**Background**

A builder of belt-driven machine axes needs an AC servo motor with its timing pulley already fitted. The motor bolts to a machine plate, drives a toothed belt and is fed by a separate drive. We make small motors. Coils are wound and put in by hand, and we can keep only one large press tool for this size.

**Goals**

- 1 kW: 4 N m continuous at 2500 rpm from 220 V three-phase at 4.4 A, and 12 N m peak at 13.2 A, in air at 40 °C.
- Smooth turning at creep speed.
- A shaft load from the belt of 250 N at rated and 750 N at peak torque, with 20,000 h of bearing life at rated load.
- Incremental feedback for the drive: 2500 lines, 5 V, with commutation tracks.
- Either cable can be changed on the machine without disturbing the feedback zero.
- 10,000 a year.

**Constraints**

- Standard 80 mm frame: pilot 70 h7, 3 mm high; four 6 mm holes on a 90 mm circle; shaft 19 h6, reaching 35 mm ahead of the mounting face, with a keyway 6 mm wide.
- The four M5 mounting screws, with 10 mm washers, go in from the motor's side.
- The belt is AT5, 25 mm wide. It moves 100 mm a turn, and its centre runs 28.5 mm ahead of the mounting face.
- At most 210 mm behind the mounting face, 60 mm ahead of it, and 60 mm from the axis on the cable side, free cables excluded.
- At most 5 kg with pulley and plugs.
- IP65.
- Separate power and feedback cables, ending in round keyed plugs of 4 and 15 pins.
- The drive has the overload trip. The axis needs no holding without power.

---

## What the belt and the drive ask

4 N m at 262 rad/s is 1.05 kW. At 100 mm of belt a turn the pitch radius is 15.9 mm, so the belt pulls 4 / 0.0159 = 250 N at rated torque and 750 N at peak. It does so ahead of the flange, so the front bearing carries more than the belt's pull.

## Choices that fix the layout

| Choice | Taken | Rejected |
|---|---|---|
| Winding | One coil round each of 12 teeth; ends 8 mm past the core | Coils spanning a whole pole: overlapping ends need about 20 mm each, so 197 mm becomes 221 |
| Housing | Extruded section | Casting: 1° of draft over 141 mm moves each wall 2.5 mm |
| Smooth turning | Two straight rotor packs, 7.5° apart | Slanted stator slots: straight creased liners would no longer fit |
| Pulley key | 5 mm high | 6 mm high: the usual hub keyway leaves 1.0 mm at its corners in the inner boss, against 2.2 |
| Encoder mounting | Flat spring | Rigid screws: shaft run-out would load the encoder's bearings |

## Getting 4 N m from 4.4 A

The rotor has eight poles: two rows of eight magnets, 3 mm thick, on a 38.4 mm core. A 0.3 mm glass-fibre wrap brings it to 45 mm and leaves 0.5 mm of air in the 46 mm bore. Twelve slots and eight poles repeat their detent every 15°, so a half-step of 7.5° between the rows cancels its main part.

- Pole flux at 0.85 T: 2/π × 0.85 × 17.9 × 105 mm² = 1.02 mWb.
- Each phase has four coils of 34 turns in series. At 167 Hz it gives 4.44 × 167 × 136 × 0.84 × 1.02 mWb = 86 V, or 149 V between leads.
- Torque: 3 × 86 × 4.4 / 262 = 4.3 N m with cool magnets.

With hot magnets a 98 mm core would give only 3.8 N m, and 11.3 at peak, so the core is 105 mm long: 3.8 × 105 / 98 = 4.1 N m and 11.3 × 105 / 98 = 12.1 N m. Iron, bearings and seal take 118 − 85 = 33 W of the heat worked out below, or 33 / 262 = 0.13 N m, which leaves 3.9 N m and 12.0 at the shaft. So before release the core must grow to about 107 mm: 3.8 × 107 / 98 − 0.13 = 4.0 N m. That makes the motor 199 mm long and raises the cool voltage between leads to 152 V. As 0.85 T is a guess and the torque has next to nothing to spare, the hot torque has to be measured before this length is fixed.

Two 0.6 mm wires in hand carry 4.4 / 0.565 = 7.8 A/mm². Copper fills 38.5 of each slot's 95 mm², or 41%, which is near the limit for hand insertion. A phase has 1.04 ohm cold, so the hot winding loses about 3 × 4.4² × 1.04 × 1.41 = 85 W. I estimate 118 W in all and, with the motor bolted to a metal plate that takes part of the heat, a winding at 125 °C; class F wire and slot films, good for 155 °C, leave a margin. The PBT end insulators, the 105 °C connectors and the 100 °C encoder have less to spare: their temperatures at rated load have to be measured before release.

## A ribbed shell that grips the core

The housing is shrunk onto the stator, which gives the heat a direct path to the grooved outside. The core is 75.13 mm across in a 75 mm bore. If the core did not give, the mean hoop stress would be 0.13 / 75 × 69 GPa = 120 MPa. Rated heat takes about 0.06 mm of the fit, which at its loose limit is 0.08. A tab on the core sits in a groove of the housing; it sets the angle of the leads and backs up the fit.

Notched corners let a key reach the mounting screws. Their hollow floors stand 5.52 mm from the screw axes. A washer takes 5 mm of that, and I allow 0.10 mm for paint and 0.25 mm for the extrusion's spread; floors at 5.16 mm could foul the washer. The wall behind them is 2.0 mm, against 1.8 mm in the webs under the cooling grooves, so the shrink fit stresses it less than those. The mass limit favours aluminium for the casing: steel of the same shape weighs 2.9 times as much.

## Carrying a pull ahead of the flange

The front bearing, a 6204, sits inside the flange with its centre 40 mm behind the belt's. The rear 6202 is 136.8 mm further back.

- Front load: 250 × 176.8 / 136.8 = 323 N rated, 969 N peak.
- Rear load: 73 N rated, 219 N peak.
- Front life: (12,700 / 323)³ million turns, or about 405,000 h at 2500 rpm. Grease will set the real life.
- Shaft bending at the front bearing: 750 N × 40 mm / 785 mm³ = 38 MPa at peak, or 115 with a notch factor of 3 for the bearing's press fit; C45 stands about 280 in reversed bending.

A shoulder and a circlip locate the front bearing. The rear one slides in its seat against a 60 N wave washer, so the shaft can lengthen with heat.

## Holding a pulley with little wall

Twenty AT5 teeth give 30.6 mm outside and 28.4 at the root, over a 19 mm shaft. The key takes the torque: 1,220 N on about 34 mm² of flank is 36 MPa at peak. An M5 screw draws the pulley's end wall against the shaft's tip. Two M5 set screws in tooth gaps take up the bore's play; they are 4 mm long in a 4.7 mm wall, so they stay clear of the belt.

## An encoder on a spring

The bought encoder is drawn onto a 1:10 taper. A 0.3 mm steel flexure stops its body turning but gives sideways. Slots in its ears let the zero be set.

## Two cables in, no water

A lip seal closes the shaft, an O-ring the cap, and liquid sealant the joints of the housing. One rubber grommet seals both cables and the window below them. Toothed grooves clamp the sheaths, to keep a tug off the cores; their grip has to be pull-tested.

Power cores end in a latching plug, whose socket is snapped into the rear plate. The feedback wires end in a plug in the encoder's side. Both are reached through the window. The earth lead is screwed to bare metal of the rear plate.

## Pieces, materials and processes

At 10,000 a year, casting dies and one core die are worth having.

| Pieces | Material | Process and what it asks |
|---|---|---|
| Housing | 6063-T6 | Extruded, sawn, bored, tapped: one section throughout |
| Front flange, rear plate, encoder cap, cable cover | A380 | Die-cast, then machined: draft, and stock on seats |
| 210 stator and 210 rotor sheets | M400-50A | Stamped in one die: the rotor sheet must fit in the stator's bore |
| End insulators | PBT-GF30 V0 | Moulded |
| Slot liners, phase separators, wedges | PET laminate | Cut from creased lengths; wedges die-cut |
| Shaft | C45 | Turned, milled, ground between centres |
| Balance rings | Brass C260 | Stamped, reamed |
| Encoder bracket | Stainless 301 | Stamped |
| Key | C45 | Sawn |
| Pulley | 6061-T6 | Toothed bar, turned, slotted, tapped |
| Pulley flanges | DC01, zinc plated | Stamped, flared |
| Grommet | NBR | Moulded |
| Label | PET | Die-cut |

Bearings, seals, magnets, encoder, connectors and screws are bought.

## Building and servicing it

1. Insulate the core, feed in every other coil, then the separators and the remaining coils. Wedge, connect and varnish.
2. Shrink the housing on at 180 °C, up to its internal shoulder.
3. Press rings and rotor packs onto the shaft, bond and wrap the magnets, balance, and fit the rear bearing.
4. Join the rotor to the front flange and guide it into the stator.
5. Fit the rear plate, shaft seal, encoder, cap, cables and cover, then the pulley.

To change a cable, take out the cover's four screws and pull the cable's inner plug. The new cable is threaded through the grommet before its inner plug is crimped on. The encoder's setting stays untouched.

## Check against the brief

| Target | Verdict |
|---|---|
| 4 N m at 4.4 A, 40 °C | Missed slightly: estimated 3.9 N m hot at the shaft, 4.0 with a 107 mm core; to be tested |
| 12 N m at 13.2 A | To be tested: estimated 12.0 N m hot at the shaft, with nothing to spare; the maker of the 8.5 A inner connectors must confirm the short peaks |
| 2500 rpm on 220 V | 149 V generated at speed; the winding's inductive drop has to be worked out; to be tested under load |
| Smooth turning | To be tested |
| Belt load, 20,000 h | To be tested: fatigue life is ample by calculation, at 405,000 h; grease life is open, and has to be worked out from the measured bearing temperature |
| Feedback | Met by the bought encoder: 2500 lines, 5 V, U V W tracks, which must be ordered for eight poles |
| Cable change | Met, with the inner plug crimped on at the machine |
| Frame, shaft and belt interfaces | Met in size: pilot 70 h7, holes on 90, shaft 19 h6 × 35, belt centre at 28.5 mm; how the belt seats in the 1.1 mm deep tooth gaps is to be tested, and they must be cut deeper if it rides high |
| Mounting screws from behind | To be tested: 0.52 mm is left beside the washer, of which I expect paint and the extrusion's spread to take up to 0.35 |
| 210 mm behind, 60 ahead, 60 on the cable side | Met: 197 (199 with the longer core), 51 and 51 mm |
| 5 kg | Met: the pieces add up to about 4.4 kg |
| IP65 | To be tested |
| Separate cables, 4 and 15 pins | Met |
| 10,000 a year | The tooling suits it; hand insertion sets the pace, and has to be timed: 12 × 10,000 = 120,000 coils a year |

These weak spots stay open:

- At the tight limit of the shrink fit, the housing's thinnest webs just reach their 170 MPa proof stress and may set slightly. Before release the grooves must get shallower or the core's upper limit lower.
- The core's fits hold as punched, so the die must be kept in good order.
- The winding has no temperature sensor and relies on the drive's trip. The buyer has yet to say whether that follows the winding's heating; if not, a sensor must be added.

design.py (build123d, millimetres) builds the pieces and their assembly, and ends with product, the parts list, where each made piece names the folder of its shop programs. Its other words: bodies: what moves as one, the first standing still; joins: how the copies of a body hold; joints: a tree, each at 0 in the pose drawn; flexible: thin and springy; cables: drawn only; order: each copy with the way it comes from, and how far; show: about six seconds of the product at work; stands: false if it is held, hung or bolted down; mounted: what a wall, door or bench holds; part_of: the larger machine; in_place: wound, tied or threaded where it sits; yearly: how many are made in a year; spec: the ratings, loads, sizes and flows of such a product; drives: what moves each axis; tolerances: datums, sizes and fits that matter, by piece. Part 1 of 2:

FILE: design.py
"""AC servo motor, 1 kW, 4 N m at 2500 rpm, with a timing pulley."""
import math

from build123d import *


# The motor's own frame: z runs back from the mounting face along the shaft, y points to the label face.
# Frame and mounting face (80ST standard: pilot 70 h7, four holes on a 90 circle)
FRAME = 80
BODY_L = 197
FLANGE_T = 8
FLANGE_R = 7
PILOT_D, PILOT_H = 70, 3
MOUNT_PCD, MOUNT_D = 90, 6
POCKET_R = (20, 31)
POCKET_RIB, POCKET_DEPTH, POCKET_CORNER = 7, 4.5, 2
DRAFT, CORE_DRAFT = 1.5, 4  # degrees, outside and in pockets
LEAD_IN, CAST_R = 0.5, 0.8

# Housing: an extruded section with notched corners
HOUSING_L = 141
NOTCH, NOTCH_FLOOR, NOTCH_SAG = 26.2, 30.7, 0.75  # the floor is hollow, and clears an ISO 7089 M5 washer
GROOVE_W, GROOVE_FIRST, GROOVE_PITCH = 2.8, 7.5, 4.8
GROOVE_DEPTHS = (1.2, 2.2, 4, 5.5)  # from the middle of a face outward
GROOVE_DEPTHS_AT_SCREW = (1.2, 2.2, 3, 1.3)
NOTCH_GROOVES, NOTCH_GROOVE_W, NOTCH_GROOVE_DEPTH = (33.3, 37), 2.4, 0.9
RIB_R = 0.4
STATOR_SEAT_D, FRONT_SEAT_D = 75, 74
SPIGOT_H, SPIGOT_WALL, SPIGOT_PLAY = 3, 2.5, 0.02
TIE_AT = (-21.5, 35)  # one of four screws a quarter turn apart
TIE_SLOT_W, TIE_SLOT_DEPTH, TIE_SLOT_R, TIE_SINK_D, TIE_SEAT = 8.6, 4.3, 1, 7.4, 4
TIE_TAP_DEPTH = 11

# Screw sizes: thread, pitch, tap drill, clearance hole
M3, M4, M5 = (3, 0.5, 2.5, 3.4), (4, 0.7, 3.3, 4.5), (5, 0.8, 4.2, 5.5)

# Sealed bearings (ISO 15: bore, outside, width, inner ring), their retainers and the lip seal
FRONT_BEARING, REAR_BEARING = (20, 47, 14, 28.6), (15, 35, 11, 21.4)
FRONT_BEARING_Z, BEARING_GRIP, BEARING_FLOAT = 4.5, 0.01, 0.01  # the front seat grips, the rear one slides
FRONT_HUB_D, FRONT_HUB_END, FRONT_WALL, FRONT_RELIEF = 55, 22.5, 3, (41, 0.8)
CIRCLIP_T, CIRCLIP_GROOVE_D, CIRCLIP_GROOVE_W = 1.75, 49.5, 1.85  # DIN 472 47
CIRCLIP_B, CIRCLIP_LUG, CIRCLIP_HOLE, CIRCLIP_GAP = 4.4, 6.4, 2.5, 7.3
WAVE_OD, WAVE_ID, WAVE_T, WAVE_H, WAVE_GAP = 35.05, 29, 0.4, 1.7, 6  # split by 6 degrees, it springs out against its bore; 3.8 high when free
SEAL_D, SEAL_W, SEAL_Z, SEAL_LIP_D, SEAL_GRIP = 30, 5, -2.5, 26, 0.2

# Rear plate, measured from its face on the housing
PLATE_T, PLATE_SEAT = 8, 9
PLATE_FLOOR, PLATE_HUB_D, PLATE_HUB_END = 5.5, 42, -6.5
WAVE_SEAT, PLATE_BORE_D = 6.5, 16
CAP_TAP_DEPTH = 6  # blind, so that no water gets behind the plate
PLATE_CORING, PLATE_CORING_AT = (4, 5.5), (17.2, 35.2)  # across and deep, under the cap's foot
RING_D, RING_ID, RING_H = 66, 62, 3
BRACKET_R, BRACKET_PAD_D = 26, 8
SOCKET_AT, SOCKET_PLAY = (-4, 25.5), 0.1  # the power socket stands in a cored hole, under the cap's window
EARTH_R, EARTH_ANGLE, EARTH_BOSS_D, EARTH_BOSS_H = 26, 30, 6.5, 2

# Encoder cap, measured from its mouth
CAP_D, CAP_DRAFT, CAP_EDGE_R = 71.2, 1, 0.8
FOOT, FOOT_NOTCH, FOOT_FLOOR, FOOT_T = 77, 25.5, 30.5, 5
CAP_SCREW_AT = (22, 33.6)
CAP_BORE_PLAY, CAP_BORE_L, CAP_BORE_EDGE = 0.06, 4, 0.3
CAP_ROOM_D, CAP_ROOM_DRAFT, CAP_END_T = 65.4, 1.6, 2.7
O_RING_CORD, O_RING_SEAT_D, O_RING_SEAT_H = 1.5, 70.4, 1.15
PAD_W, PAD_H, PAD_BLEND = 36, 39, 1.5
WINDOW_W, WINDOW_Y, WINDOW_R, WINDOW_DEPTH, WINDOW_DRAFT = 18, (-13, 2.6), 2, 12, 3  # along the cover

# Cable cover and grommet; y points to the shaft
COVER_W, COVER_L, COVER_H = 34.4, 32.6, 12
COVER_Z = 179.6
COVER_TAIL, COVER_TAIL_H = 0.7, 6.5  # the back stands upright this high, and is bevelled above
COVER_TOP_W, COVER_SHOULDER, COVER_SLOPE, COVER_CORNER = 15, 9, 24, 7.5
COVER_SCREWS, COVER_SEAT, COVER_SINK_D = (26.4, 12.2), 6.8, 5.9
COVER_ROOM_H, COVER_TAP_DEPTH = 8.2, 6.2
GROMMET_W, GROMMET_H, GROMMET_ARCH, GROMMET_DRAFT, GROMMET_BACK = 21.5, 6.8, 4.1, 6, 9  # it arches over each cable
GROMMET_RIB, GROMMET_SQUEEZE, GROMMET_HOLE_D = (24.5, 10.2, 12.4, 5.5), 0.5, 5.5  # rib: across, from, to, high
GASKET, GASKET_SEAT = 1.5, (1.7, 1.2)  # the grommet's square bead round the window, and its rebate, wide and deep
CABLE_D, CABLE_X, CABLE_H = 6, 4, 4.2
# Cord clamp: a saddle on the cap and a jaw in the cover, drawn shut by the two front cover screws
CLAMP_W, CLAMP_L, CLAMP_Y, CLAMP_GAP, CLAMP_GROOVE_R = 16.6, 5.1, 6.15, 1.6, 3.2
CLAMP_BITES = (0.3, 0.7, 0.3)  # into each side of a sheath, along the groove: a tooth between two lands
SHEATH_PAST = 5.5  # how far the sheaths run on behind the clamp
LABEL_W, LABEL_L, LABEL_R, LABEL_T, LABEL_Z = 30.5, 40, 2.5, 0.2, 72

# Stator: 12 slots, tooth coils in star
SHEET_T, SHEETS, CORE_Z = 0.5, 210, 33
LOCK_D, LOCK_H, LOCK_GRIP = 2, 0.3, 0.02  # half-sheared pegs, by which the die interlocks the sheets into packs
LOCK_SLOT_L, LOCK_CLEAR_D = 3, 2.5  # in the sheet that ends a pack
STATOR_LOCKS, ROTOR_LOCKS = (34.8, 6, 45), (15.5, 4, 45)  # radius, number, first angle
STATOR_SHRINK, STATOR_BORE = 0.13, 46  # the housing is shrunk on, and stays tight at rated heat
STATOR_KEY_W, STATOR_KEY_H, STATOR_KEY_PLAY, STATOR_KEY_ANGLE = 3, 0.8, 0.3, 105  # clocks the leads, and backs the fit up
SLOTS, TOOTH_W, SLOT_MOUTH, SLOT_SHOULDER, SLOT_FLOOR, SLOT_CORNER = 12, 5.6, 2.2, 24.3, 34, 0.8
STACK_NOTCHES, STACK_NOTCH = 6, 1.7
INSULATOR_D, INSULATOR_BORE, INSULATOR_T, SADDLE_H, SADDLE_R = 72, 46.4, 1.5, 3.5, 1
GUARD_H, GUARD_T, GUARD_W = 7, 1.4, 5.4
# Liner, separator and wedge are class F (155 C) DMD laminate: PET film between resin-filled PET fleece. Each laps the next by 2,
# so that 2.8 of creepage lie between wire and iron
FILM_T, CREASE_R, VARNISH = 0.35, 0.25, 0.05
LINER_R, LINER_END = 0.75, 2.5  # inside, at the slot's floor; beyond the core
SEPARATOR_LAP, SEPARATOR_END = 2, 7
WEDGE_T, WEDGE_W, WEDGE_R = 0.35, 6.4, 1
# Coils of 34 turns, two 0.6 wires in hand, are wound on a former and fed in through the slot mouths: 1.04 ohm a phase, 7.8 A/mm2,
# and about 125 C at rated load on a standard plate at 40 C
COIL_R, COIL_END = (24.9, 33.1), 8

# Rotor: 8 poles in two skewed rows
POLES, SKEW = 8, 7.5
ROTOR_D, ROTOR_RIB_W, ROTOR_RIB_H = 38.4, 1, 0.6
ROTOR_PRESS, BALANCE_PRESS = 0.06, 0.05  # the packs are pressed on warm, the rings cold
LANDS, LAND_W, LAND_H = 6, 1, 0.5  # the sheets' bore bears on narrow lands, whose tips yield to the shaft and centre the pack
CORE_KEY_W, CORE_KEY_DEPTH, CORE_KEY_PLAY = 5, 1.5, 0.1  # the sheets' tab in the shaft
MAGNET_T, MAGNET_EDGE, MAGNET_ARC, MAGNET_PLAY = 3, 1.1, 41.5, 0.2
SLEEVE_T = 0.3
BALANCE_D, BALANCE_T, BALANCE_HOLES, BALANCE_PCD, BALANCE_HOLE_D = 44.4, 3, 12, 34, 3

# Shaft: 19 h6 nose with a DIN 6885 keyway
NOSE_D, NOSE_L, NOSE_SHOULDER, NOSE_PLAY, SEAL_EDGE = 19, 35, -5.5, 0.01, 0.2
KEYWAY_W, KEYWAY_L, KEYWAY_DEPTH = 6, 25, 3.5
KEY_H, KEY_L, KEY_R, KEY_GRIP = 5, 20, 0.3, 0.02  # a low key, for the pulley's shallow keyway
NOSE_TAP_DEPTH, CENTRE_LIP = 12.5, 0.6  # DIN 332 M5 centre hole
COLLAR_D, CORE_SEAT_D, REAR_SHOULDER_D, STUB_D, BEARING_PRESS = 26, 22, 20, 12, 0.005
TAPER_D, TAPER_L, TAPER_Z, TAPER_TAP_DEPTH = 9, 10, 164, 9  # 1:10 for the encoder

# Encoder and its spring bracket
ENCODER_D, ENCODER_L, ENCODER_FOOT, ENCODER_HUB_D, ENCODER_SCREW_R = 35, 27, 1, 14, 14.5
ENCODER_WEB = (10.5, 15)
DISC_D, DISC_Z = 28, 9  # the code disc, above the feet
ENCODER_PLUG, ENCODER_PLUG_AT, PLUG_GRIP = (4, 8, 10), (5, 15.5, 183.3), 0.06
BRACKET_T, BRACKET_SIZE, BRACKET_ID, BRACKET_TRAVEL = 0.3, (48, 34), 14, 4
BRACKET_ARM, BRACKET_POST, BRACKET_CORNER = 0.8, 4, 0.3
BRACKET_WEB, BRACKET_SLOT_L = (42, 19), 29  # the stiff middle, and the slots beside it
BRACKET_EAR, BRACKET_TAB_D = (7, 10), 7

# Pulley: AT5, 20 teeth with the narrow gaps of servo drives, for a belt 25 wide
TEETH, BELT_PITCH, PITCH_LINE = 20, 5, 0.61
TOOTH_DEPTH, TOOTH_FLOOR, TOOTH_FLANK, TOOTH_R = 1.1, 2.5, 25, 0.4
PULLEY_L, PULLEY_FACE, PULLEY_Z, BOSS_D = 45, 32, -28.5, 26
INNER_BOSS_D = 27.4
RIM_D, RIM_T, RIM_SEAT_D, RIM_FLAT_D, RIM_FLARE = 36.5, 1.5, 28, 31.5, 8
RIM_PLAY, PULLEY_EDGE = 0.05, 0.3
BEAD_D, BEAD_W = 28.8, 0.6  # rolled over the flanges
HUB_KEYWAY = 11.1  # from the axis: the shallow form of DIN 6885-3, which leaves 2.7 under the tooth gaps
HUB_RELIEF_D, HUB_RELIEF_W = 23.2, 2  # the blind keyway runs out in this groove
HUB_WALL, HUB_SINK_D = 6, 10  # an M5 screw draws this end wall against the shaft's tip
SET_SCREW_ANGLES = (135, 225)  # from the key
SET_SCREW_L = 4  # the wall under a tooth gap is 4.7: a longer screw would stand in the belt's teeth
KEY_ANGLE = 252

# Leads and plugs
WIRE_D, LINK_D, LINK_R, SIGNAL_D = 1.7, 1.2, 32.5, 0.8
SOCKET_W, SOCKET_L, SOCKET_R, SOCKET_FLANGE, SOCKET_PITCH = 7, 17, 0.6, (10, 1), 3  # four ways in a square
SOCKET_CATCH, SOCKET_BARB = (2, 0.8, 3), 0.6  # the catch: wide, high, and how far from the mouth
LEAD_PLUG_NOSE, LEAD_PLUG_L = (5.6, 6), 8  # the nose: across and long
LUG_T, LUG_REACH, LUG_BARREL = 0.8, 4.5, (3.2, 5)
EARTH_WASHER = (7, 3.2, 0.5)  # DIN 137 M3, pressed flat
PLUG_D, PLUG_L = 23, 46

# Worked out
PLATE_Z = FLANGE_T + HOUSING_L
CAP_Z = PLATE_Z + PLATE_SEAT
CAP_L = BODY_L - CAP_Z
CORE_L = SHEETS * SHEET_T
CORE_END = CORE_Z + CORE_L
ROW_SHEETS = SHEETS // 2
REAR_BEARING_Z = PLATE_Z + WAVE_SEAT - WAVE_H - REAR_BEARING[2]
CIRCLIP_Z = FRONT_BEARING_Z + FRONT_BEARING[2]
BRACKET_Z = CAP_Z + RING_H
ENCODER_Z = BRACKET_Z + BRACKET_T
LINER_L = CORE_L + 2 * LINER_END
SEPARATOR_L = CORE_L + 2 * SEPARATOR_END
FILM = FILM_T + VARNISH
WEDGE_AT = SLOT_SHOULDER + FILM + VARNISH
ROOM = (WEDGE_AT + WEDGE_T + VARNISH, SLOT_FLOOR - FILM - VARNISH)  # from the wedge to the liner's floor
CORE_SEAT = CORE_SEAT_D + BALANCE_PRESS
ROTOR_BORE = CORE_SEAT - ROTOR_PRESS
SOCKET_Z = PLATE_Z + PLATE_FLOOR - SOCKET_FLANGE[1]
PULLEY_D = TEETH * BELT_PITCH / math.pi - 2 * PITCH_LINE
HUB_FLOOR = -NOSE_L - PULLEY_Z
RIM_BORE = RIM_SEAT_D + RIM_PLAY
LIP_L = round(BEAD_W * (BEAD_D ** 2 - INNER_BOSS_D ** 2) / (RIM_SEAT_D ** 2 - INNER_BOSS_D ** 2), 2)  # as turned, with the metal of its bead
HALF_SLOT = math.radians(180 / SLOTS)
UP = (Align.CENTER, Align.CENTER, Align.MIN)
DOWN = (Align.CENTER, Align.CENTER, Align.MAX)


def tan(degrees):
    return math.tan(math.radians(degrees))


def polar(r, degrees):
    return r * math.cos(math.radians(degrees)), r * math.sin(math.radians(degrees))


def quarters(*points):
    """The points, and their copies after each quarter turn."""
    out = []
    for _ in range(4):
        out += points
        points = [(-y, x) for x, y in points]
    return out


def profile(*points, plane=Plane.XZ):
    """A closed outline to revolve or extrude."""
    with BuildSketch(plane) as sketch:
        with BuildLine():
            Polyline(*points, close=True)
        make_face()
    return sketch.sketch


def notch_hollows(notch, floor):
    """What makes the floors of the four corner notches concave."""
    with BuildSketch() as hollow:
        with BuildLine():
            SagittaArc((notch, floor), (floor, notch), -NOTCH_SAG)
            Line((floor, notch), (notch, floor))
        make_face()
    return [Rot(0, 0, 90 * k) * hollow.sketch for k in range(4)]


def notched(across, notch, floor, radius, z=0):
    """The square with notched corners that housing, rear plate and cap share."""
    with BuildSketch(Plane.XY.offset(z)) as sketch:
        Polygon(*quarters((across / 2, notch), (floor, notch), (notch, floor), (notch, across / 2)), align=None)
        add(notch_hollows(notch, floor), mode=Mode.SUBTRACT)
        fillet(sketch.vertices(), radius)
    return sketch.sketch


def cored(sketch, depth, draft, floor):
    """A drafted pocket whose floor, its lowest (0) or highest (-1) face, has a rounded edge."""
    with BuildPart() as pocket:
        extrude(sketch, depth, taper=draft)
        fillet(pocket.edges().group_by(Axis.Z)[floor], CAST_R)
    return pocket.part


def tapped(size, depth):
    """A blind tapped hole from z = 0 down, with the drill's deeper end."""
    d, pitch, drill, _ = size
    end = depth + 2 * pitch
    with BuildPart() as hole:
        revolve(profile((0, 0), (d / 2, 0), (d / 2, -depth), (drill / 2, -depth), (drill / 2, -end), (0, -end - drill / 2 * tan(20))), Axis.Z)
    return hole.part


# ---------------------------------------------------------------- casing
def housing_outline():
    """The extruded section: cooling grooves on four faces and in the notches, a flat strip for the label."""
    half, w, wall, floor = FRAME / 2, GROOVE_W / 2, NOTCH_GROOVE_W / 2, NOTCH - NOTCH_GROOVE_DEPTH

    def half_face(depths, first):
        points = []
        for k in range(first, len(depths)):
            x = GROOVE_FIRST + k * GROOVE_PITCH
            points += [(x - w, half), (x - w, half - depths[k]), (x + w, half - depths[k]), (x + w, half)]
        points.append((NOTCH, half))
        for y in reversed(NOTCH_GROOVES):
            points += [(NOTCH, y + wall), (floor, y + wall), (floor, y - wall), (NOTCH, y - wall)]
        return points + [(NOTCH, NOTCH_FLOOR)]

    outline = []
    for first in (2, 0, 0, 0):  # the underside is grooved like the sides
        outline += half_face(GROOVE_DEPTHS, first)[::-1] + [(-x, y) for x, y in half_face(GROOVE_DEPTHS_AT_SCREW, first)]
        outline = [(y, -x) for x, y in outline]
    with BuildSketch() as section:
        Polygon(*reversed(outline), align=None)
        add(notch_hollows(NOTCH, NOTCH_FLOOR), mode=Mode.SUBTRACT)
    return section.sketch


def stator_key(play=0):
    """The laminations' tab or, with play, its groove in the housing; it lies under the label strip, where the wall is thick."""
    with BuildSketch() as key:
        with PolarLocations(STATOR_SEAT_D / 2 + STATOR_KEY_H + play, 1, start_angle=STATOR_KEY_ANGLE):
            Rectangle(3, STATOR_KEY_W + play, align=(Align.MAX, Align.CENTER))
    return key.sketch


def make_housing():
    front, seat, step = FRONT_SEAT_D / 2, STATOR_SEAT_D / 2, CORE_Z - FLANGE_T
    with BuildPart() as housing:
        extrude(housing_outline(), HOUSING_L, dir=(0, 0, 1))  # the die rounds each corner by RIB_R
        revolve(profile((0, 0), (front + LEAD_IN, 0), (front, LEAD_IN), (front, step), (seat, step), (seat, HOUSING_L - LEAD_IN),
                        (seat + LEAD_IN, HOUSING_L), (0, HOUSING_L)), Axis.Z, mode=Mode.SUBTRACT)
        with Locations(*[Location((x, y, z), (turn, 0, 0)) for x, y in quarters(TIE_AT) for z, turn in ((0, 180), (HOUSING_L, 0))]):
            add(tapped(M4, TIE_TAP_DEPTH), mode=Mode.SUBTRACT)
        extrude(stator_key(STATOR_KEY_PLAY), HOUSING_L, mode=Mode.SUBTRACT)
    return housing.part


def pilot_pockets(z):
    with BuildSketch(Plane.XY.offset(z)) as pockets:
        Circle(POCKET_R[1])
        Circle(POCKET_R[0], mode=Mode.SUBTRACT)
        for turn in (45, -45):
            Rectangle(FRAME, POCKET_RIB, rotation=turn, mode=Mode.SUBTRACT)
        fillet(pockets.vertices(), POCKET_CORNER)
    return pockets.sketch


def tie_slots(z):
    with BuildSketch(Plane.XY.offset(z)) as slots:
        for face in range(4):
            with Locations(Rot(0, 0, 90 * face) * Pos(TIE_AT[0], TIE_AT[1] + 5)):
                SlotCenterToCenter(10, TIE_SLOT_W, rotation=90)
    return slots.sketch


def front_recess():
    """The cored ring between bearing hub and spigot, which makes room for the end turns."""
    floor, hub, wall = POCKET_DEPTH - PILOT_H + FRONT_WALL, FRONT_HUB_D / 2, FRONT_SEAT_D / 2 - SPIGOT_WALL
    top, lean = FRONT_HUB_END + 1, tan(CORE_DRAFT)
    return profile((hub + 1, floor), (wall - 1.5, floor), (wall - 0.5, floor + 1), (wall - 0.5 + (top - floor - 1) * lean, top),
                   (hub - (top - floor - 1) * tan(2), top), (hub, floor + 1))


def front_flange_body():
    """Plate, pilot, spigot and hub, with the pockets and slots that the die forms."""
    pilot, spigot, hub, top = PILOT_D / 2, (FRONT_SEAT_D - SPIGOT_PLAY) / 2, FRONT_HUB_D / 2 + 1, FLANGE_T + SPIGOT_H
    with BuildPart() as flange:
        with BuildSketch(Plane.XY.offset(FLANGE_T)):
            RectangleRounded(FRAME, FRAME, FLANGE_R)
        extrude(amount=-FLANGE_T, taper=DRAFT)
        revolve(profile((0, -PILOT_H), (pilot - LEAD_IN, -PILOT_H), (pilot, LEAD_IN - PILOT_H), (pilot, FLANGE_T), (spigot, FLANGE_T), (spigot, top - LEAD_IN),
                        (spigot - LEAD_IN, top), (hub, top), (hub, FRONT_HUB_END), (0, FRONT_HUB_END)), Axis.Z)
        revolve(front_recess(), Axis.Z, mode=Mode.SUBTRACT)
        add(cored(pilot_pockets(-PILOT_H), POCKET_DEPTH, CORE_DRAFT + 1, -1), mode=Mode.SUBTRACT)
        extrude(tie_slots(0), TIE_SLOT_DEPTH, taper=CORE_DRAFT, mode=Mode.SUBTRACT)
        fillet([edge for edge in flange.edges(Select.LAST) if abs(edge.center().Z - TIE_SLOT_DEPTH / 2) < 0.1
                and max(abs(edge.center().X), abs(edge.center().Y)) > FRAME / 2 - 1], TIE_SLOT_R)  # the slots' mouths
    return flange.part


def make_front_flange():
    seat, seal, groove, relief_z = (FRONT_BEARING[1] - BEARING_GRIP) / 2, SEAL_D / 2, CIRCLIP_GROOVE_D / 2, FRONT_BEARING_Z - FRONT_RELIEF[1]
    with BuildPart() as flange:
        add(front_flange_body())
        # seal seat, its stop, the bearing seat and the circlip groove
        revolve(profile((0, -PILOT_H), (seal + LEAD_IN, -PILOT_H), (seal, LEAD_IN - PILOT_H), (seal, SEAL_Z + SEAL_W), (SEAL_LIP_D / 2, SEAL_Z + SEAL_W),
                        (SEAL_LIP_D / 2, relief_z), (FRONT_RELIEF[0] / 2, relief_z), (FRONT_RELIEF[0] / 2, FRONT_BEARING_Z), (seat, FRONT_BEARING_Z),
                        (seat, CIRCLIP_Z), (groove, CIRCLIP_Z), (groove, CIRCLIP_Z + CIRCLIP_GROOVE_W), (seat, CIRCLIP_Z + CIRCLIP_GROOVE_W),
                        (seat, FRONT_HUB_END - LEAD_IN), (seat + LEAD_IN, FRONT_HUB_END), (0, FRONT_HUB_END)), Axis.Z, mode=Mode.SUBTRACT)
        with PolarLocations(MOUNT_PCD / 2, 4, start_angle=45):
            Hole(MOUNT_D / 2)
        with Locations(*quarters(TIE_AT)):
            Hole(M4[3] / 2)
    return flange.part


def rear_recess():
    """The cored ring between bearing hub and spigot, which makes room for the coil links."""
    hub, wall, low, lean = PLATE_HUB_D / 2, STATOR_SEAT_D / 2 - SPIGOT_WALL, PLATE_HUB_END - 1, tan(CORE_DRAFT)
    deep = PLATE_FLOOR - 1 - low
    with BuildPart() as recess:
        revolve(profile((hub + 1, PLATE_FLOOR), (wall - 1.5, PLATE_FLOOR), (wall - 0.5, PLATE_FLOOR - 1), (wall - 0.5 + deep * lean, low),
                        (hub - deep * tan(2), low), (hub, PLATE_FLOOR - 1)), Axis.Z)
    return recess.part


def encoder_well():
    """The floor inside the cap's locating ring, less two pads for the encoder bracket."""
    with BuildSketch(Plane.XY.offset(PLATE_SEAT)) as well:
        Circle(RING_ID / 2 - 0.2)
        with PolarLocations(BRACKET_R + 5, 2):
            SlotCenterToCenter(10, BRACKET_PAD_D, mode=Mode.SUBTRACT)
        fillet(well.vertices(), 1.5)
    return well.sketch


def plate_outline():
    return notched(FRAME, NOTCH, NOTCH_FLOOR, 1)


def foot_outline(z=0):
    return notched(FOOT, FOOT_NOTCH, FOOT_FLOOR, 1.5, z)


def plate_threads():
    """M3 through holes for the encoder bracket and the earth lug, inside the cap's seal."""
    return [(BRACKET_R, 0), (-BRACKET_R, 0), polar(EARTH_R, EARTH_ANGLE)]


def plate_coring(stock=0):
    """Four pockets that thin the corners, outside the O-ring."""
    (across, deep), lean = PLATE_CORING, tan(CORE_DRAFT)
    with BuildPart() as coring:
        with Locations(*[(x, y, PLATE_SEAT - deep) for x, y in quarters(PLATE_CORING_AT)]):
            Cone(across / 2 - deep * lean, across / 2 + stock * lean, deep + stock, align=UP)
    return coring.part


def socket_hole():
    """The power socket's hole widens toward the winding, and a notch for the catch lets the socket in one way only."""
    across, (wide, high, _) = SOCKET_W + 2 * SOCKET_PLAY, SOCKET_CATCH
    with BuildPart() as hole:
        with BuildSketch(Plane.XY.offset(PLATE_SEAT)) as outline:
            with Locations(SOCKET_AT):
                Rectangle(across, across)
                Rectangle(across / 2 + high + SOCKET_R, wide + 2 * SOCKET_R, align=(Align.MIN, Align.CENTER))
            fillet(outline.vertices(), SOCKET_R)
        extrude(amount=PLATE_FLOOR - 1 - PLATE_SEAT, taper=-CORE_DRAFT)
    return hole.part


def rear_plate_body():
    """Plate, raised seat, spigot, hub and the cap's ring, with the hollows that the die forms."""
    spigot, hub, ring, top = (STATOR_SEAT_D - SPIGOT_PLAY) / 2, PLATE_HUB_D / 2 + 1, RING_D / 2, PLATE_SEAT + RING_H
    with BuildPart() as plate:
        extrude(plate_outline(), PLATE_T, taper=DRAFT)
        extrude(foot_outline(PLATE_SEAT), PLATE_T - PLATE_SEAT, taper=-CORE_DRAFT)
        revolve(profile((0, PLATE_HUB_END), (hub, PLATE_HUB_END), (hub, -SPIGOT_H), (spigot - LEAD_IN, -SPIGOT_H), (spigot, LEAD_IN - SPIGOT_H), (spigot, 0),
                        (ring, 0), (ring, top - LEAD_IN), (ring - LEAD_IN, top), (0, top)), Axis.Z)
        add(rear_recess(), mode=Mode.SUBTRACT)
        add(cored(encoder_well(), RING_H + 1, -CORE_DRAFT, 0), mode=Mode.SUBTRACT)
        add(plate_coring(), mode=Mode.SUBTRACT)
        add(socket_hole(), mode=Mode.SUBTRACT)
        with Locations((*polar(EARTH_R, EARTH_ANGLE), PLATE_SEAT)):
            Cone(EARTH_BOSS_D / 2, EARTH_BOSS_D / 2 - EARTH_BOSS_H * tan(CORE_DRAFT), EARTH_BOSS_H, align=UP)
    return plate.part


def make_rear_plate():
    seat, bore = (REAR_BEARING[1] + BEARING_FLOAT) / 2, PLATE_BORE_D / 2
    with BuildPart() as plate:
        add(rear_plate_body())
        revolve(profile((0, PLATE_HUB_END), (seat + LEAD_IN, PLATE_HUB_END), (seat, PLATE_HUB_END + LEAD_IN), (seat, WAVE_SEAT), (bore, WAVE_SEAT),
                        (bore, PLATE_SEAT), (0, PLATE_SEAT)), Axis.Z, mode=Mode.SUBTRACT)
        with Locations(*[(x, y, PLATE_SEAT) for x, y in quarters(TIE_AT)]):
            CounterBoreHole(M4[3] / 2, TIE_SINK_D / 2, PLATE_SEAT - TIE_SEAT)
        with Locations(*[(x, y, PLATE_SEAT) for x, y in quarters(CAP_SCREW_AT)]):
            add(tapped(M3, CAP_TAP_DEPTH), mode=Mode.SUBTRACT)
        with Locations(*plate_threads()):
            Hole(M3[0] / 2)
    return plate.part


def cover_screw_places():
    return [(sx * COVER_SCREWS[0] / 2, sy * COVER_SCREWS[1] / 2) for sx in (-1, 1) for sy in (-1, 1)]


PAD = Plane((0, PAD_H, COVER_Z - CAP_Z), x_dir=(1, 0, 0), z_dir=(0, 1, 0))  # the cover's seat on the cap


def cap_window(above=0):
    with BuildSketch(PAD.offset(above)) as window:
        with Locations((0, sum(WINDOW_Y) / 2)):
            RectangleRounded(WINDOW_W, WINDOW_Y[1] - WINDOW_Y[0], WINDOW_R)
        offset(amount=above * tan(WINDOW_DRAFT))
    return window.sketch


def cap_room(start=0):
    with BuildPart() as room:
        with BuildSketch(Plane.XY.offset(start)):
            Circle(CAP_ROOM_D / 2 - start * tan(CAP_ROOM_DRAFT))
        extrude(amount=CAP_L - CAP_END_T - start, taper=CAP_ROOM_DRAFT)
        fillet(room.faces().sort_by(Axis.Z)[-1].edges(), 2)
    return room.part


def cap_skin(stock=0):
    """Foot, cup and cable pad; stock is what the casting has more on the pad."""
    with BuildPart() as skin:
        with BuildSketch():
            Circle(CAP_D / 2)
        extrude(amount=CAP_L, taper=CAP_DRAFT)
        with BuildSketch():
            with Locations((0, PAD_H)):
                RectangleRounded(PAD_W, 30, 1.5)
        extrude(amount=CAP_L, taper=CAP_DRAFT)
        fillet([edge for edge in skin.edges(Select.NEW) if edge.length > CAP_L / 2], PAD_BLEND)
        fillet(skin.faces().sort_by(Axis.Z)[-1].edges(), CAP_EDGE_R)
        extrude(foot_outline(), FOOT_T, taper=DRAFT)
        split(bisect_by=PAD.offset(stock), keep=Keep.BOTTOM)
    return skin.part


def clamp_grooves(side):
    """The cord clamp's two grooves, above the cables (side 1) or below them (-1); they are wide enough for the sheaths to spread."""
    step = CLAMP_L / len(CLAMP_BITES)
    with BuildPart() as grooves:
        for k, bite in enumerate(CLAMP_BITES):
            run_out = (k - 1) * step / 2
            with Locations(*[(x, CLAMP_Y + (k - 1) * step + run_out, CABLE_H + side * (CABLE_D / 2 - bite - CLAMP_GROOVE_R)) for x in (-CABLE_X, CABLE_X)]):
                Cylinder(CLAMP_GROOVE_R, step + 2 * abs(run_out), rotation=(90, 0, 0))
    return grooves.part


def clamp_saddle(stock=0):
    """The clamp's lower half, on the cap's pad; stock is what the casting has more on its sides."""
    with BuildPart() as saddle:
        with BuildSketch():
            with Locations((0, CLAMP_Y)):
                Rectangle(CLAMP_W + 2 * stock, CLAMP_L + 2 * stock)
        extrude(amount=CABLE_H - CLAMP_GAP / 2, taper=WINDOW_DRAFT if stock else 0)
        add(clamp_grooves(-1), mode=Mode.SUBTRACT)
    return PAD.location * saddle.part


def make_encoder_cap():
    bore, seat = (RING_D + CAP_BORE_PLAY) / 2, O_RING_SEAT_D / 2
    with BuildPart() as cap:
        add(cap_skin())
        add(clamp_saddle())
        add(cap_room(), mode=Mode.SUBTRACT)
        revolve(profile((0, 0), (seat, 0), (seat, O_RING_SEAT_H), (bore + CAP_BORE_EDGE, O_RING_SEAT_H), (bore, O_RING_SEAT_H + CAP_BORE_EDGE),
                        (bore, CAP_BORE_L), (0, CAP_BORE_L)), Axis.Z, mode=Mode.SUBTRACT)
        extrude(cap_window(), -WINDOW_DEPTH, taper=WINDOW_DRAFT, mode=Mode.SUBTRACT)
        with Locations(*quarters(CAP_SCREW_AT)):
            Hole(M3[3] / 2)
        with Locations(PAD):
            with Locations(*cover_screw_places()):
                add(tapped(M3, COVER_TAP_DEPTH), mode=Mode.SUBTRACT)
    return cap.part


def grommet_section(y, grow=0):
    """A low block with an arch over each cable."""
    foot, top = GROMMET_W / 2 + grow, GROMMET_H + grow
    with BuildSketch(Plane.XZ.offset(-y)) as section:
        with Locations((-CABLE_X, CABLE_H), (CABLE_X, CABLE_H)):
            Circle(GROMMET_ARCH + grow)
        Rectangle(2 * foot, 2 * CABLE_H, mode=Mode.SUBTRACT)
        Polygon((-foot, 0), (foot, 0), (foot - top * tan(GROMMET_DRAFT), top), (top * tan(GROMMET_DRAFT) - foot, top), align=None)
    return section.sketch


def grommet_rib(play=0):
    across, start, end, _ = GROMMET_RIB
    with BuildSketch() as rib:
        with Locations((0, (start + end) / 2)):
            RectangleRounded(across + 2 * play, end - start + 2 * play, 0.7)
    return rib.sketch


def round_window(margin):
    """The window's outline, grown by margin and run on into the grommet."""
    with BuildSketch() as outline:
        with Locations((0, GROMMET_RIB[2])):
            Rectangle(WINDOW_W + 2 * margin, GROMMET_RIB[2] - WINDOW_Y[0] + margin, align=(Align.CENTER, Align.MAX))
        fillet(outline.vertices().group_by(Axis.Y)[0], WINDOW_R + margin)
    return outline.sketch


def cover_hollow():
    """Room for the cores to turn down, less the clamp's jaw; the bead's rebate; and the grommet's seat, open to the front."""
    reach, jaw_z = GROMMET_BACK + 3, CABLE_H + CLAMP_GAP / 2
    with BuildPart() as jaw:
        with BuildSketch(Plane.XY.offset(jaw_z)):
            with Locations((0, CLAMP_Y - CLAMP_L / 2)):
                Rectangle(COVER_W, reach, align=(Align.CENTER, Align.MIN))
        extrude(amount=COVER_H - jaw_z, taper=-GROMMET_DRAFT)
        add(clamp_grooves(1), mode=Mode.SUBTRACT)
    with BuildPart() as hollow:
        with BuildSketch():
            with Locations((0, (WINDOW_Y[0] + reach) / 2)):
                RectangleRounded(WINDOW_W, reach - WINDOW_Y[0], WINDOW_R)
        extrude(amount=COVER_ROOM_H, taper=GROMMET_DRAFT)
        add(jaw.part, mode=Mode.SUBTRACT)
        with BuildSketch():
            with Locations((0, GROMMET_BACK + 6)):
                RectangleRounded(GROMMET_W, 12, 1)
        extrude(amount=GROMMET_H, taper=GROMMET_DRAFT)
        with Locations(*[(x, GROMMET_BACK + 0.8, CABLE_H) for x in (-CABLE_X, CABLE_X)]):
            Cylinder(GROMMET_ARCH, 10, rotation=(-90, 0, 0), align=UP)
        extrude(grommet_rib(0.1), GROMMET_RIB[3] + 0.2, taper=3)
        extrude(round_window(GASKET_SEAT[0]), GASKET_SEAT[1], taper=GROMMET_DRAFT)
    return hollow.part


def cover_blank():
    """The cover as cast."""
    w, front, back, run = COVER_W / 2, COVER_L / 2, COVER_L / 2 + COVER_TAIL, tan(COVER_SLOPE)
    with BuildPart() as cover:
        with BuildSketch() as plan:
            Polygon((-w, front), (-w, COVER_CORNER - back), (COVER_CORNER - w, -back), (w - COVER_CORNER, -back), (w, COVER_CORNER - back), (w, front), align=None)
            fillet(plan.vertices(), 0.8)
        extrude(amount=COVER_H, taper=DRAFT)
        extrude(profile((-w, 0), (w, 0), (w, COVER_SHOULDER), (COVER_TOP_W / 2, COVER_H), (-COVER_TOP_W / 2, COVER_H), (-w, COVER_SHOULDER)),
                back, both=True, mode=Mode.INTERSECT)
        extrude(profile((-back, 0), (front, 0), (front, 0.5), (front - (COVER_H - 0.5) * run, COVER_H), (COVER_H - COVER_TAIL_H - back, COVER_H),
                        (-back, COVER_TAIL_H), plane=Plane.YZ), w, both=True, mode=Mode.INTERSECT)
        add(cover_hollow(), mode=Mode.SUBTRACT)
    return cover.part


def make_cable_cover():
    with BuildPart() as cover:
        add(cover_blank())
        with Locations(*[(x, y, COVER_H) for x, y in cover_screw_places()]):
            CounterBoreHole(M3[3] / 2, COVER_SINK_D / 2, COVER_H - COVER_SEAT)
    return cover.part


def make_cable_grommet():
    """Drawn as moulded: the cover squeezes it by a fifth, round both sheaths and, with its bead, round the window."""
    front = COVER_L / 2 - 0.5
    with BuildPart() as grommet:
        extrude(grommet_section(GROMMET_BACK + 0.9, GROMMET_SQUEEZE), front - GROMMET_BACK - 0.9, dir=(0, 1, 0))
        split(bisect_by=Plane((0, front, 0), z_dir=(0, 1, tan(COVER_SLOPE))), keep=Keep.BOTTOM)
        extrude(grommet_rib(), GROMMET_RIB[3], taper=3)
        extrude(round_window(GASKET) - round_window(0), GASKET)
        with BuildSketch(Plane.XZ):
            with Locations((-CABLE_X, CABLE_H), (CABLE_X, CABLE_H)):
                Circle(GROMMET_HOLE_D / 2)
        extrude(amount=-COVER_L, mode=Mode.SUBTRACT)
    return grommet.part


def make_rating_label():
    with BuildPart() as label:
        with BuildSketch():
            RectangleRounded(LABEL_W, LABEL_L, LABEL_R)
        extrude(amount=LABEL_T)
    return label.part


# ---------------------------------------------------------------- stator
def slot_half_width(r):
    """Half the width of a slot between parallel teeth, r from the axis."""
    return r * math.tan(HALF_SLOT) - TOOTH_W / 2 / math.cos(HALF_SLOT)


def slot_outline():
    """One slot along +x, open to the bore."""
    near, far, mouth, inner = slot_half_width(SLOT_SHOULDER), slot_half_width(SLOT_FLOOR), SLOT_MOUTH / 2, STATOR_BORE / 2 - 1
    side = [(inner, -mouth), (SLOT_SHOULDER, -mouth), (SLOT_SHOULDER, -near), (SLOT_FLOOR, -far)]
    with BuildSketch() as slot:
        Polygon(*side, *[(x, -y) for x, y in reversed(side)], align=None)
        chamfer(slot.vertices().group_by(Axis.X)[-1], SLOT_CORNER)
    return slot.sketch


def lock_places(radius, count, first):
    return [polar(radius, first + 360 / count * k) for k in range(count)]


def end_places(radius, count, first):
    """In an end sheet a round hole grips one peg, and a radial slot grips the opposite one by its flanks. The other pegs stand
    in clear holes, so the pegs' spacing may stray."""
    places = lock_places(radius, count, first)
    return places[0], places[count // 2], places[1:count // 2] + places[count // 2 + 1:]


def end_holes(radius, count, first):
    hole, slot, clear = end_places(radius, count, first)
    with BuildSketch() as holes:
        with Locations(hole):
            Circle(LOCK_D / 2)
        with Locations(slot):
            SlotOverall(LOCK_SLOT_L, LOCK_D, rotation=first)
        with Locations(*clear):
            Circle(LOCK_CLEAR_D / 2)
    return holes.sketch


def lamination(outline, locks, end):
    """A sheet whose pegs press into the pits of the next one. The sheet that ends a pack is pierced there instead."""
    with BuildPart() as sheet:
        extrude(outline, SHEET_T)
        if end:
            extrude(end_holes(*locks), SHEET_T, mode=Mode.SUBTRACT)
        else:
            with Locations(*lock_places(*locks)):
                Cylinder(LOCK_D / 2, LOCK_H, align=UP, mode=Mode.SUBTRACT)
            with Locations(*[(x, y, SHEET_T) for x, y in lock_places(*locks)]):
                Cylinder((LOCK_D + LOCK_GRIP) / 2, LOCK_H, align=UP)
    return sheet.part


def stator_outline():
    outside = (STATOR_SEAT_D + STATOR_SHRINK) / 2
    with BuildSketch() as sheet:
        Circle(outside)
        add(stator_key())
        Circle(STATOR_BORE / 2, mode=Mode.SUBTRACT)
        with PolarLocations(0, SLOTS):
            add(slot_outline(), mode=Mode.SUBTRACT)
        with PolarLocations(outside, STACK_NOTCHES, start_angle=180 / SLOTS):  # hold the pack in the winding jig
            Rectangle(STACK_NOTCH, STACK_NOTCH, rotation=45, mode=Mode.SUBTRACT)
    return sheet.sketch


def make_stator_lamination():
    return lamination(stator_outline(), STATOR_LOCKS, end=False)


def make_stator_end_lamination():
    return lamination(stator_outline(), STATOR_LOCKS, end=True)


def make_end_insulator():
    """Covers the core's end, rounds each tooth for the wire and walls the end turns in."""
    inner, outer = INSULATOR_BORE / 2, INSULATOR_D / 2
    lean = (GUARD_H - INSULATOR_T) * tan(1)
    with BuildPart() as tooth:
        with BuildSketch(Plane.YZ.offset(inner + 0.5)) as saddle:
            Rectangle(TOOTH_W, SADDLE_H, align=(Align.CENTER, Align.MIN))
            fillet(saddle.vertices().group_by(Axis.Y)[-1], SADDLE_R)
        extrude(amount=outer - inner - 1.3)
        with BuildSketch(Plane.XY.offset(INSULATOR_T)):
            with Locations((inner + GUARD_T / 2, 0)):
                Rectangle(GUARD_T, GUARD_W)
        extrude(amount=GUARD_H - INSULATOR_T, taper=1)
    with BuildPart() as insulator:
        revolve(profile((inner, 0), (outer, 0), (outer - GUARD_H * tan(1), GUARD_H), (outer - GUARD_T + lean, GUARD_H), (outer - GUARD_T, INSULATOR_T),
                        (inner, INSULATOR_T)), Axis.Z)
        with BuildSketch():
            with PolarLocations(0, SLOTS):
                add(slot_outline())
        extrude(amount=INSULATOR_T, mode=Mode.SUBTRACT)
        with PolarLocations(0, SLOTS, start_angle=180 / SLOTS):
            add(tooth.part)
    return insulator.part


def inside_slot(inset):
    """Corners of the slot's one half, set in from the iron: under the tooth tip, and at the floor."""
    return [(r, slot_half_width(r) - inset / math.cos(HALF_SLOT)) for r in (SLOT_SHOULDER + inset, SLOT_FLOOR - inset)]


def make_slot_liner():
    """Film creased to the slot's floor and sides, with lips that turn in under the tooth tips as far as the mouth."""
    with BuildPart() as liner:
        with BuildSketch():
            for inset, mode in ((VARNISH, Mode.ADD), (FILM, Mode.SUBTRACT)):
                corners = inside_slot(inset)
                with BuildSketch(mode=mode) as side:
                    Polygon(*[(x, -y) for x, y in corners], *reversed(corners), align=None)
                    fillet(side.vertices().group_by(Axis.X)[-1], LINER_R + FILM - inset)
                    fillet(side.vertices().group_by(Axis.X)[0], CREASE_R + FILM - inset)
            with Locations((SLOT_SHOULDER, 0)):
                Rectangle(4 * FILM, SLOT_MOUTH, mode=Mode.SUBTRACT)
        extrude(amount=LINER_L)
    return liner.part


def make_phase_separator():
    """A channel of film between the two coils of a slot; its lips lap the wedge and the liner's floor. z = 0 is its middle."""
    with BuildPart() as separator:
        with BuildSketch():
            for inset, mode in ((0, Mode.ADD), (FILM_T, Mode.SUBTRACT)):
                with BuildSketch(mode=mode) as side:
                    with Locations((sum(ROOM) / 2, inset - FILM_T / 2)):
                        Rectangle(ROOM[1] - ROOM[0] - 2 * inset, SEPARATOR_LAP + FILM_T / 2, align=(Align.CENTER, Align.MIN))
                    fillet(side.vertices().group_by(Axis.Y)[0], CREASE_R + FILM_T - inset)
        extrude(amount=SEPARATOR_L / 2, both=True)
    return separator.part


def make_slot_wedge():
    with BuildPart() as wedge:
        with BuildSketch():
            RectangleRounded(WEDGE_W, LINER_L, WEDGE_R)
        extrude(amount=WEDGE_T)
    return wedge.part


def coil_room():
    """What wedge, liner and separator leave to a coil in the slots on both sides of its tooth, seen along the core."""
    (low, high), web, lap = ROOM, FILM_T / 2 + VARNISH, SEPARATOR_LAP + VARNISH
    corners = [(low, low * math.tan(HALF_SLOT)), (low, lap), (low + FILM, lap), (low + FILM, web), (high - FILM, web), (high - FILM, lap),
               (high + VARNISH, lap), (high + VARNISH, (high + VARNISH) * math.tan(HALF_SLOT))]
    side = [(u * math.sin(HALF_SLOT) - v * math.cos(HALF_SLOT), u * math.cos(HALF_SLOT) + v * math.sin(HALF_SLOT)) for u, v in corners]
    return profile(*side, *[(-x, z) for x, z in reversed(side[1:-1])])


def make_coil():
    """The turns round one tooth, drawn as their envelope; z points out along the tooth, y along the core."""
    with BuildPart() as coil:
        for r in COIL_R:
            width = 2 * r * math.tan(HALF_SLOT)
            with BuildSketch(Plane.XY.offset(r)):
                RectangleRounded(width, CORE_L + 2 * COIL_END, 0.42 * width)
        loft()
        extrude(coil_room(), CORE_L, both=True, mode=Mode.INTERSECT)
        with BuildSketch():
            RectangleRounded(TOOTH_W + 2 * FILM, CORE_L + 2 * SADDLE_H, SADDLE_R)
        extrude(amount=SLOT_FLOOR, mode=Mode.SUBTRACT)
    return coil.part


# ---------------------------------------------------------------- rotor
def shaft_steps():
    """Diameter and end of each step, from the nose back."""
    return [(NOSE_D - NOSE_PLAY, NOSE_SHOULDER), (FRONT_BEARING[0] + BEARING_PRESS, CIRCLIP_Z), (COLLAR_D, CORE_Z - BALANCE_T),
            (CORE_SEAT, CORE_END + BALANCE_T + LEAD_IN), (REAR_SHOULDER_D, REAR_BEARING_Z),
            (REAR_BEARING[0] + BEARING_PRESS, REAR_BEARING_Z + REAR_BEARING[2] + LEAD_IN), (STUB_D, TAPER_Z - 3), (TAPER_D, TAPER_Z)]


def shaft_outline():
    """Radius and z from nose to taper; each step has a chamfer toward its free end."""
    points, start = [], -NOSE_L
    for k, (d, end) in enumerate(shaft_steps()):
        edge = SEAL_EDGE if k == 1 else LEAD_IN
        points += [(d / 2 - edge, start), (d / 2, start + edge)] if k < 3 else [(d / 2, start)]
        points += [(d / 2, end - edge), (d / 2 - edge, end)] if 2 <= k < 7 else [(d / 2, end)]
        start = end
    tip = (TAPER_D - TAPER_L / 10) / 2
    return points + [(tip + 0.3 / 20, TAPER_Z + TAPER_L - 0.3), (tip - 0.3, TAPER_Z + TAPER_L)]


def make_shaft():
    end = TAPER_Z + TAPER_L
    with BuildPart() as shaft:
        revolve(profile((0, -NOSE_L), *shaft_outline(), (0, end)), Axis.Z)
        with BuildSketch(Plane.YZ.offset(NOSE_D / 2 - KEYWAY_DEPTH)):
            with Locations((0, -NOSE_L)):
                SlotOverall(2 * KEYWAY_L, KEYWAY_W - KEY_GRIP, rotation=90)
        extrude(amount=KEYWAY_W, mode=Mode.SUBTRACT)
        with BuildSketch(Plane.YZ.offset(CORE_SEAT_D / 2 - CORE_KEY_DEPTH)):  # the core's keyway, open to the rear
            with Locations((0, (CORE_Z + TAPER_Z) / 2)):
                SlotCenterToCenter(TAPER_Z - CORE_Z, CORE_KEY_W, rotation=90)
        extrude(amount=CORE_KEY_W, mode=Mode.SUBTRACT)
        for place, size, depth in ((Location((0, 0, -NOSE_L), (180, 0, 0)), M5, NOSE_TAP_DEPTH), (Location((0, 0, end)), M4, TAPER_TAP_DEPTH)):
            with Locations(place):
                add(tapped(size, depth), mode=Mode.SUBTRACT)
                Cone(0, size[0] / 2 + CENTRE_LIP, (size[0] / 2 + CENTRE_LIP) / tan(30), align=DOWN, mode=Mode.SUBTRACT)  # 60 degree centre
    return shaft.part


def rotor_outline():
    """The poles stand half the skew off the tab, so the second row is the same pack turned over."""
    bore = ROTOR_BORE / 2
    relief = 360 / LANDS - math.degrees((LAND_W + 2 * LAND_H) / bore)
    with BuildSketch() as sheet:
        Circle(ROTOR_D / 2)
        with PolarLocations(ROTOR_D / 2, POLES, start_angle=180 / POLES - SKEW / 2):  # ribs that space the magnets
            Rectangle(2 * ROTOR_RIB_H, ROTOR_RIB_W)
        Circle(bore, mode=Mode.SUBTRACT)
        with BuildLine(mode=Mode.PRIVATE) as between:
            CenterArc((0, 0), bore, -relief / 2, relief)
        with PolarLocations(0, LANDS):  # reliefs between the lands; the tab stands in the first
            SlotArc(between.wire(), 2 * LAND_H, mode=Mode.SUBTRACT)
        with Locations((CORE_SEAT_D / 2 - CORE_KEY_DEPTH + 2 * CORE_KEY_PLAY, 0)):
            Rectangle(2 * CORE_KEY_DEPTH, CORE_KEY_W - CORE_KEY_PLAY, align=(Align.MIN, Align.CENTER))
    return sheet.sketch


def make_rotor_lamination():
    return lamination(rotor_outline(), ROTOR_LOCKS, end=False)


def make_rotor_end_lamination():
    return lamination(rotor_outline(), ROTOR_LOCKS, end=True)


def make_magnet():
    """A loaf-shaped tile: its thin edges round off the field."""
    r, half = ROTOR_D / 2, MAGNET_ARC / 2
    with BuildPart() as magnet:
        with BuildSketch():
            with BuildLine():
                ThreePointArc(polar(r, -half), (r, 0), polar(r, half))
                Line(polar(r, half), polar(r + MAGNET_EDGE, half))
                ThreePointArc(polar(r + MAGNET_EDGE, half), (r + MAGNET_T, 0), polar(r + MAGNET_EDGE, -half))
                Line(polar(r + MAGNET_EDGE, -half), polar(r, -half))
            make_face()
        extrude(amount=CORE_L / 2 - MAGNET_PLAY)
    return magnet.part


def tube(outside, inside, length):
    with BuildPart() as part:
        Cylinder(outside / 2, length, align=UP)
        Hole(inside / 2)
    return part.part


def make_magnet_sleeve():
    return tube(ROTOR_D + 2 * (MAGNET_T + SLEEVE_T), ROTOR_D + 2 * MAGNET_T, CORE_L + 2 * BALANCE_T)


def make_balance_ring():
    with BuildPart() as ring:
        add(tube(BALANCE_D, CORE_SEAT_D, BALANCE_T))
        with PolarLocations(BALANCE_PCD / 2, BALANCE_HOLES):  # for balancing putty
            Hole(BALANCE_HOLE_D / 2)
    return ring.part


# ---------------------------------------------------------------- pulley
def make_key():
    """Square-ended, from bright key steel of h9 width."""
    with BuildPart() as key:
        with BuildSketch():
            RectangleRounded(KEY_H, KEYWAY_W, KEY_R)
        extrude(amount=KEY_L)
    return key.part


def pulley_section():
    """Flat-bottomed tooth gaps with straight flanks, rounded at root and tip."""
    root, half = PULLEY_D / 2 - TOOTH_DEPTH, TOOTH_FLOOR / 2
    mouth = half + 2 * TOOTH_DEPTH * tan(TOOTH_FLANK)
    with BuildSketch() as section:
        Circle(PULLEY_D / 2)
        with PolarLocations(root, TEETH, start_angle=180 / TEETH):
            Polygon((0, half), (0, -half), (2 * TOOTH_DEPTH, -mouth), (2 * TOOTH_DEPTH, mouth), align=None, mode=Mode.SUBTRACT)
        fillet([corner for corner in section.vertices() if abs(corner.Y) > 1e-6], TOOTH_R)
    return section.sketch

def pulley_body(bead_d, bead_w):
    """The toothed hub, with a lip of that size beyond each flange seat; +z points to the motor."""
    face, end, bore, edge = PULLEY_FACE / 2, PULLEY_L / 2, NOSE_D / 2, PULLEY_EDGE
    lip, neck, relief, sink = face + RIM_T, INNER_BOSS_D / 2, HUB_FLOOR + HUB_RELIEF_W, HUB_FLOOR - HUB_WALL
    seat = [(RIM_SEAT_D / 2, face), (RIM_SEAT_D / 2, lip), *([(bead_d / 2, lip)] * (bead_d > RIM_SEAT_D)), (bead_d / 2, lip + bead_w), (neck, lip + bead_w)]
    inner = [*seat, (neck, end - edge), (neck - edge, end)]
    outer = [*seat, *([(neck, lip + LIP_L)] * (bead_w < LIP_L)), (BOSS_D / 2, lip + LIP_L), (BOSS_D / 2, end - edge), (BOSS_D / 2 - edge, end)]
    with BuildPart() as pulley:
        extrude(pulley_section(), face, both=True)
        revolve(profile((0, -end), *[(r, -z) for r, z in reversed(outer)], *inner, (0, end)), Axis.Z)
        revolve(profile((0, -end), (HUB_SINK_D / 2, -end), (HUB_SINK_D / 2, sink), (M5[3] / 2, sink), (M5[3] / 2, HUB_FLOOR), (HUB_RELIEF_D / 2, HUB_FLOOR),
                        (HUB_RELIEF_D / 2, relief), (bore, relief), (bore, end - edge), (bore + edge, end), (0, end)), Axis.Z, mode=Mode.SUBTRACT)
        with Locations((0, 0, relief)):
            Box(HUB_KEYWAY, KEYWAY_W, end - relief, align=(Align.MIN, Align.CENTER, Align.MIN), mode=Mode.SUBTRACT)
        with Locations(*[Rot(0, 0, turn) * Rot(0, 90, 0) for turn in SET_SCREW_ANGLES]):
            Cylinder(M5[0] / 2, PULLEY_D, align=UP, mode=Mode.SUBTRACT)
    return pulley.part


def make_pulley():
    return pulley_body(BEAD_D, BEAD_W)


def rim_outline(inner, outer):
    """The flange's face toward the belt, and its back, from radius to radius."""
    flat, lean = RIM_FLAT_D / 2, tan(RIM_FLARE)
    knee, rise = flat - RIM_T * tan(RIM_FLARE / 2), RIM_T / math.cos(math.radians(RIM_FLARE))
    return [(inner, 0), (flat, 0), (outer, (outer - flat) * lean)], [(inner, RIM_T), (knee, RIM_T), (outer, (outer - flat) * lean + rise)]


def make_pulley_flange():
    face, back = rim_outline(RIM_BORE / 2, RIM_D / 2)
    with BuildPart() as rim:
        revolve(profile(*face, *reversed(back)), Axis.Z)
    return rim.part


# ---------------------------------------------------------------- encoder
def make_encoder_bracket():
    """A flat cross flexure, stiff against turning only: slim arms along y carry the ears and give in x, slim arms along x carry the
    encoder's tabs and give in y. The ears' slots let the zero be set."""
    (long, wide), (web_l, web_w) = BRACKET_SIZE, BRACKET_WEB
    with BuildPart() as bracket:
        with BuildSketch() as flat:
            Rectangle(long, wide)
            with PolarLocations(web_l / 2, 2):
                Rectangle((long - web_l) / 2 - BRACKET_ARM, BRACKET_SLOT_L, align=(Align.MIN, Align.CENTER), mode=Mode.SUBTRACT)
            with PolarLocations(web_w / 2, 2, start_angle=90):
                Rectangle((wide - web_w) / 2 - BRACKET_ARM, web_l - 2 * BRACKET_POST, align=(Align.MIN, Align.CENTER), mode=Mode.SUBTRACT)
            with PolarLocations(BRACKET_R, 2):
                Rectangle(*BRACKET_EAR)
            with PolarLocations(ENCODER_SCREW_R, 2, start_angle=90):
                Circle(BRACKET_TAB_D / 2)
            fillet(flat.vertices(), BRACKET_CORNER)
            Circle(BRACKET_ID / 2, mode=Mode.SUBTRACT)
            with PolarLocations(BRACKET_R, 2):
                SlotCenterToCenter(BRACKET_TRAVEL, M3[3], rotation=90, mode=Mode.SUBTRACT)
            with PolarLocations(ENCODER_SCREW_R, 2, start_angle=90):
                Circle(M3[3] / 2, mode=Mode.SUBTRACT)
        extrude(amount=BRACKET_T)
    return bracket.part


def make_encoder_body():
    with BuildPart() as body:
        with BuildSketch(Plane.XY.offset(ENCODER_FOOT)):
            Circle(ENCODER_D / 2)
        extrude(amount=ENCODER_L)
        chamfer(body.faces().sort_by(Axis.Z)[-1].edges().filter_by(GeomType.CIRCLE), 0.5)
        with PolarLocations(ENCODER_SCREW_R, 2, start_angle=90):
            Cylinder(2.8, ENCODER_FOOT, align=UP)
            Cylinder(M3[0] / 2, 7.5, align=UP, mode=Mode.SUBTRACT)
        Hole(ENCODER_HUB_D / 2 + 0.05)
        with Locations((0, 0, DISC_Z - 0.05)):
            Cylinder(DISC_D / 2 + 0.5, 1.3, align=UP, mode=Mode.SUBTRACT)
        with Locations((*ENCODER_PLUG_AT[:2], ENCODER_PLUG_AT[2] - ENCODER_Z)):
            add(plug_block(), mode=Mode.SUBTRACT)
    return body.part


def make_encoder_hub():
    """Hollow shaft with the glass code disc; z = 0 is the large end of its taper."""
    hub, (web, seat), disc = ENCODER_HUB_D / 2, ENCODER_WEB, ENCODER_Z + DISC_Z - TAPER_Z
    with BuildPart() as part:
        revolve(profile((TAPER_D / 2, 0), (hub, 0), (hub, disc), (DISC_D / 2, disc), (DISC_D / 2, disc + 1.2), (hub, disc + 1.2), (hub, 22), (4, 22), (4, seat), (M4[3] / 2, seat),
                        (M4[3] / 2, web), ((TAPER_D - web / 10) / 2, web)), Axis.Z)
    return part.part


def plug_block(grip=0):
    with BuildPart() as block:
        Box(ENCODER_PLUG[0] + grip, *ENCODER_PLUG[1:])
        with Locations((ENCODER_PLUG[0] / 2, 0, 0)):  # key
            Box(1.2, ENCODER_PLUG[1], 3)
    return block.part


def make_encoder_lead_plug():
    return plug_block(PLUG_GRIP)


# ---------------------------------------------------------------- standard parts
def make_screw(size, length, head_d, head_h, key):
    with BuildPart() as screw:
        r, edge = size[0] / 2, size[0] / 10
        revolve(profile((0, -length), (r - edge, -length), (r, edge - length), (r, 0), (head_d / 2, 0), (head_d / 2, head_h - edge), (head_d / 2 - edge, head_h),
                        (0, head_h)), Axis.Z)
        with BuildSketch(Plane.XY.offset(head_h)):
            RegularPolygon(key / 2, 6, major_radius=False)
        extrude(amount=-0.55 * head_h, mode=Mode.SUBTRACT)
    return screw.part


def make_button_screw():
    with BuildPart() as screw:
        add(make_screw(M3, 6, 5.7, 1.65, 2))
        revolve(profile((2.85, 0.4), (2.85, 1.65), (1.4, 1.65), (2.3, 1.15)), Axis.Z, mode=Mode.SUBTRACT)
    return screw.part


def make_set_screw():
    with BuildPart() as screw:
        revolve(profile((0, -SET_SCREW_L), (1.9, -SET_SCREW_L), (M5[0] / 2, 0.6 - SET_SCREW_L), (M5[0] / 2, -0.4), (2.1, 0), (0, 0)), Axis.Z)
        with BuildSketch():
            RegularPolygon(1.25, 6, major_radius=False)
        extrude(amount=-1.5, mode=Mode.SUBTRACT)
    return screw.part


def make_inner_ring(bore, outside, width, land):
    with BuildPart() as ring:
        revolve(profile((bore / 2, 0), (land / 2, 0), *race(land / 2, width), (land / 2, width), (bore / 2, width)), Axis.Z)
    return ring.part


def race(r, width):
    """Where the balls run in the inner ring."""
    return [(r, 0.28 * width), (r - 0.1 * width, 0.42 * width), (r - 0.1 * width, 0.58 * width), (r, 0.72 * width)]
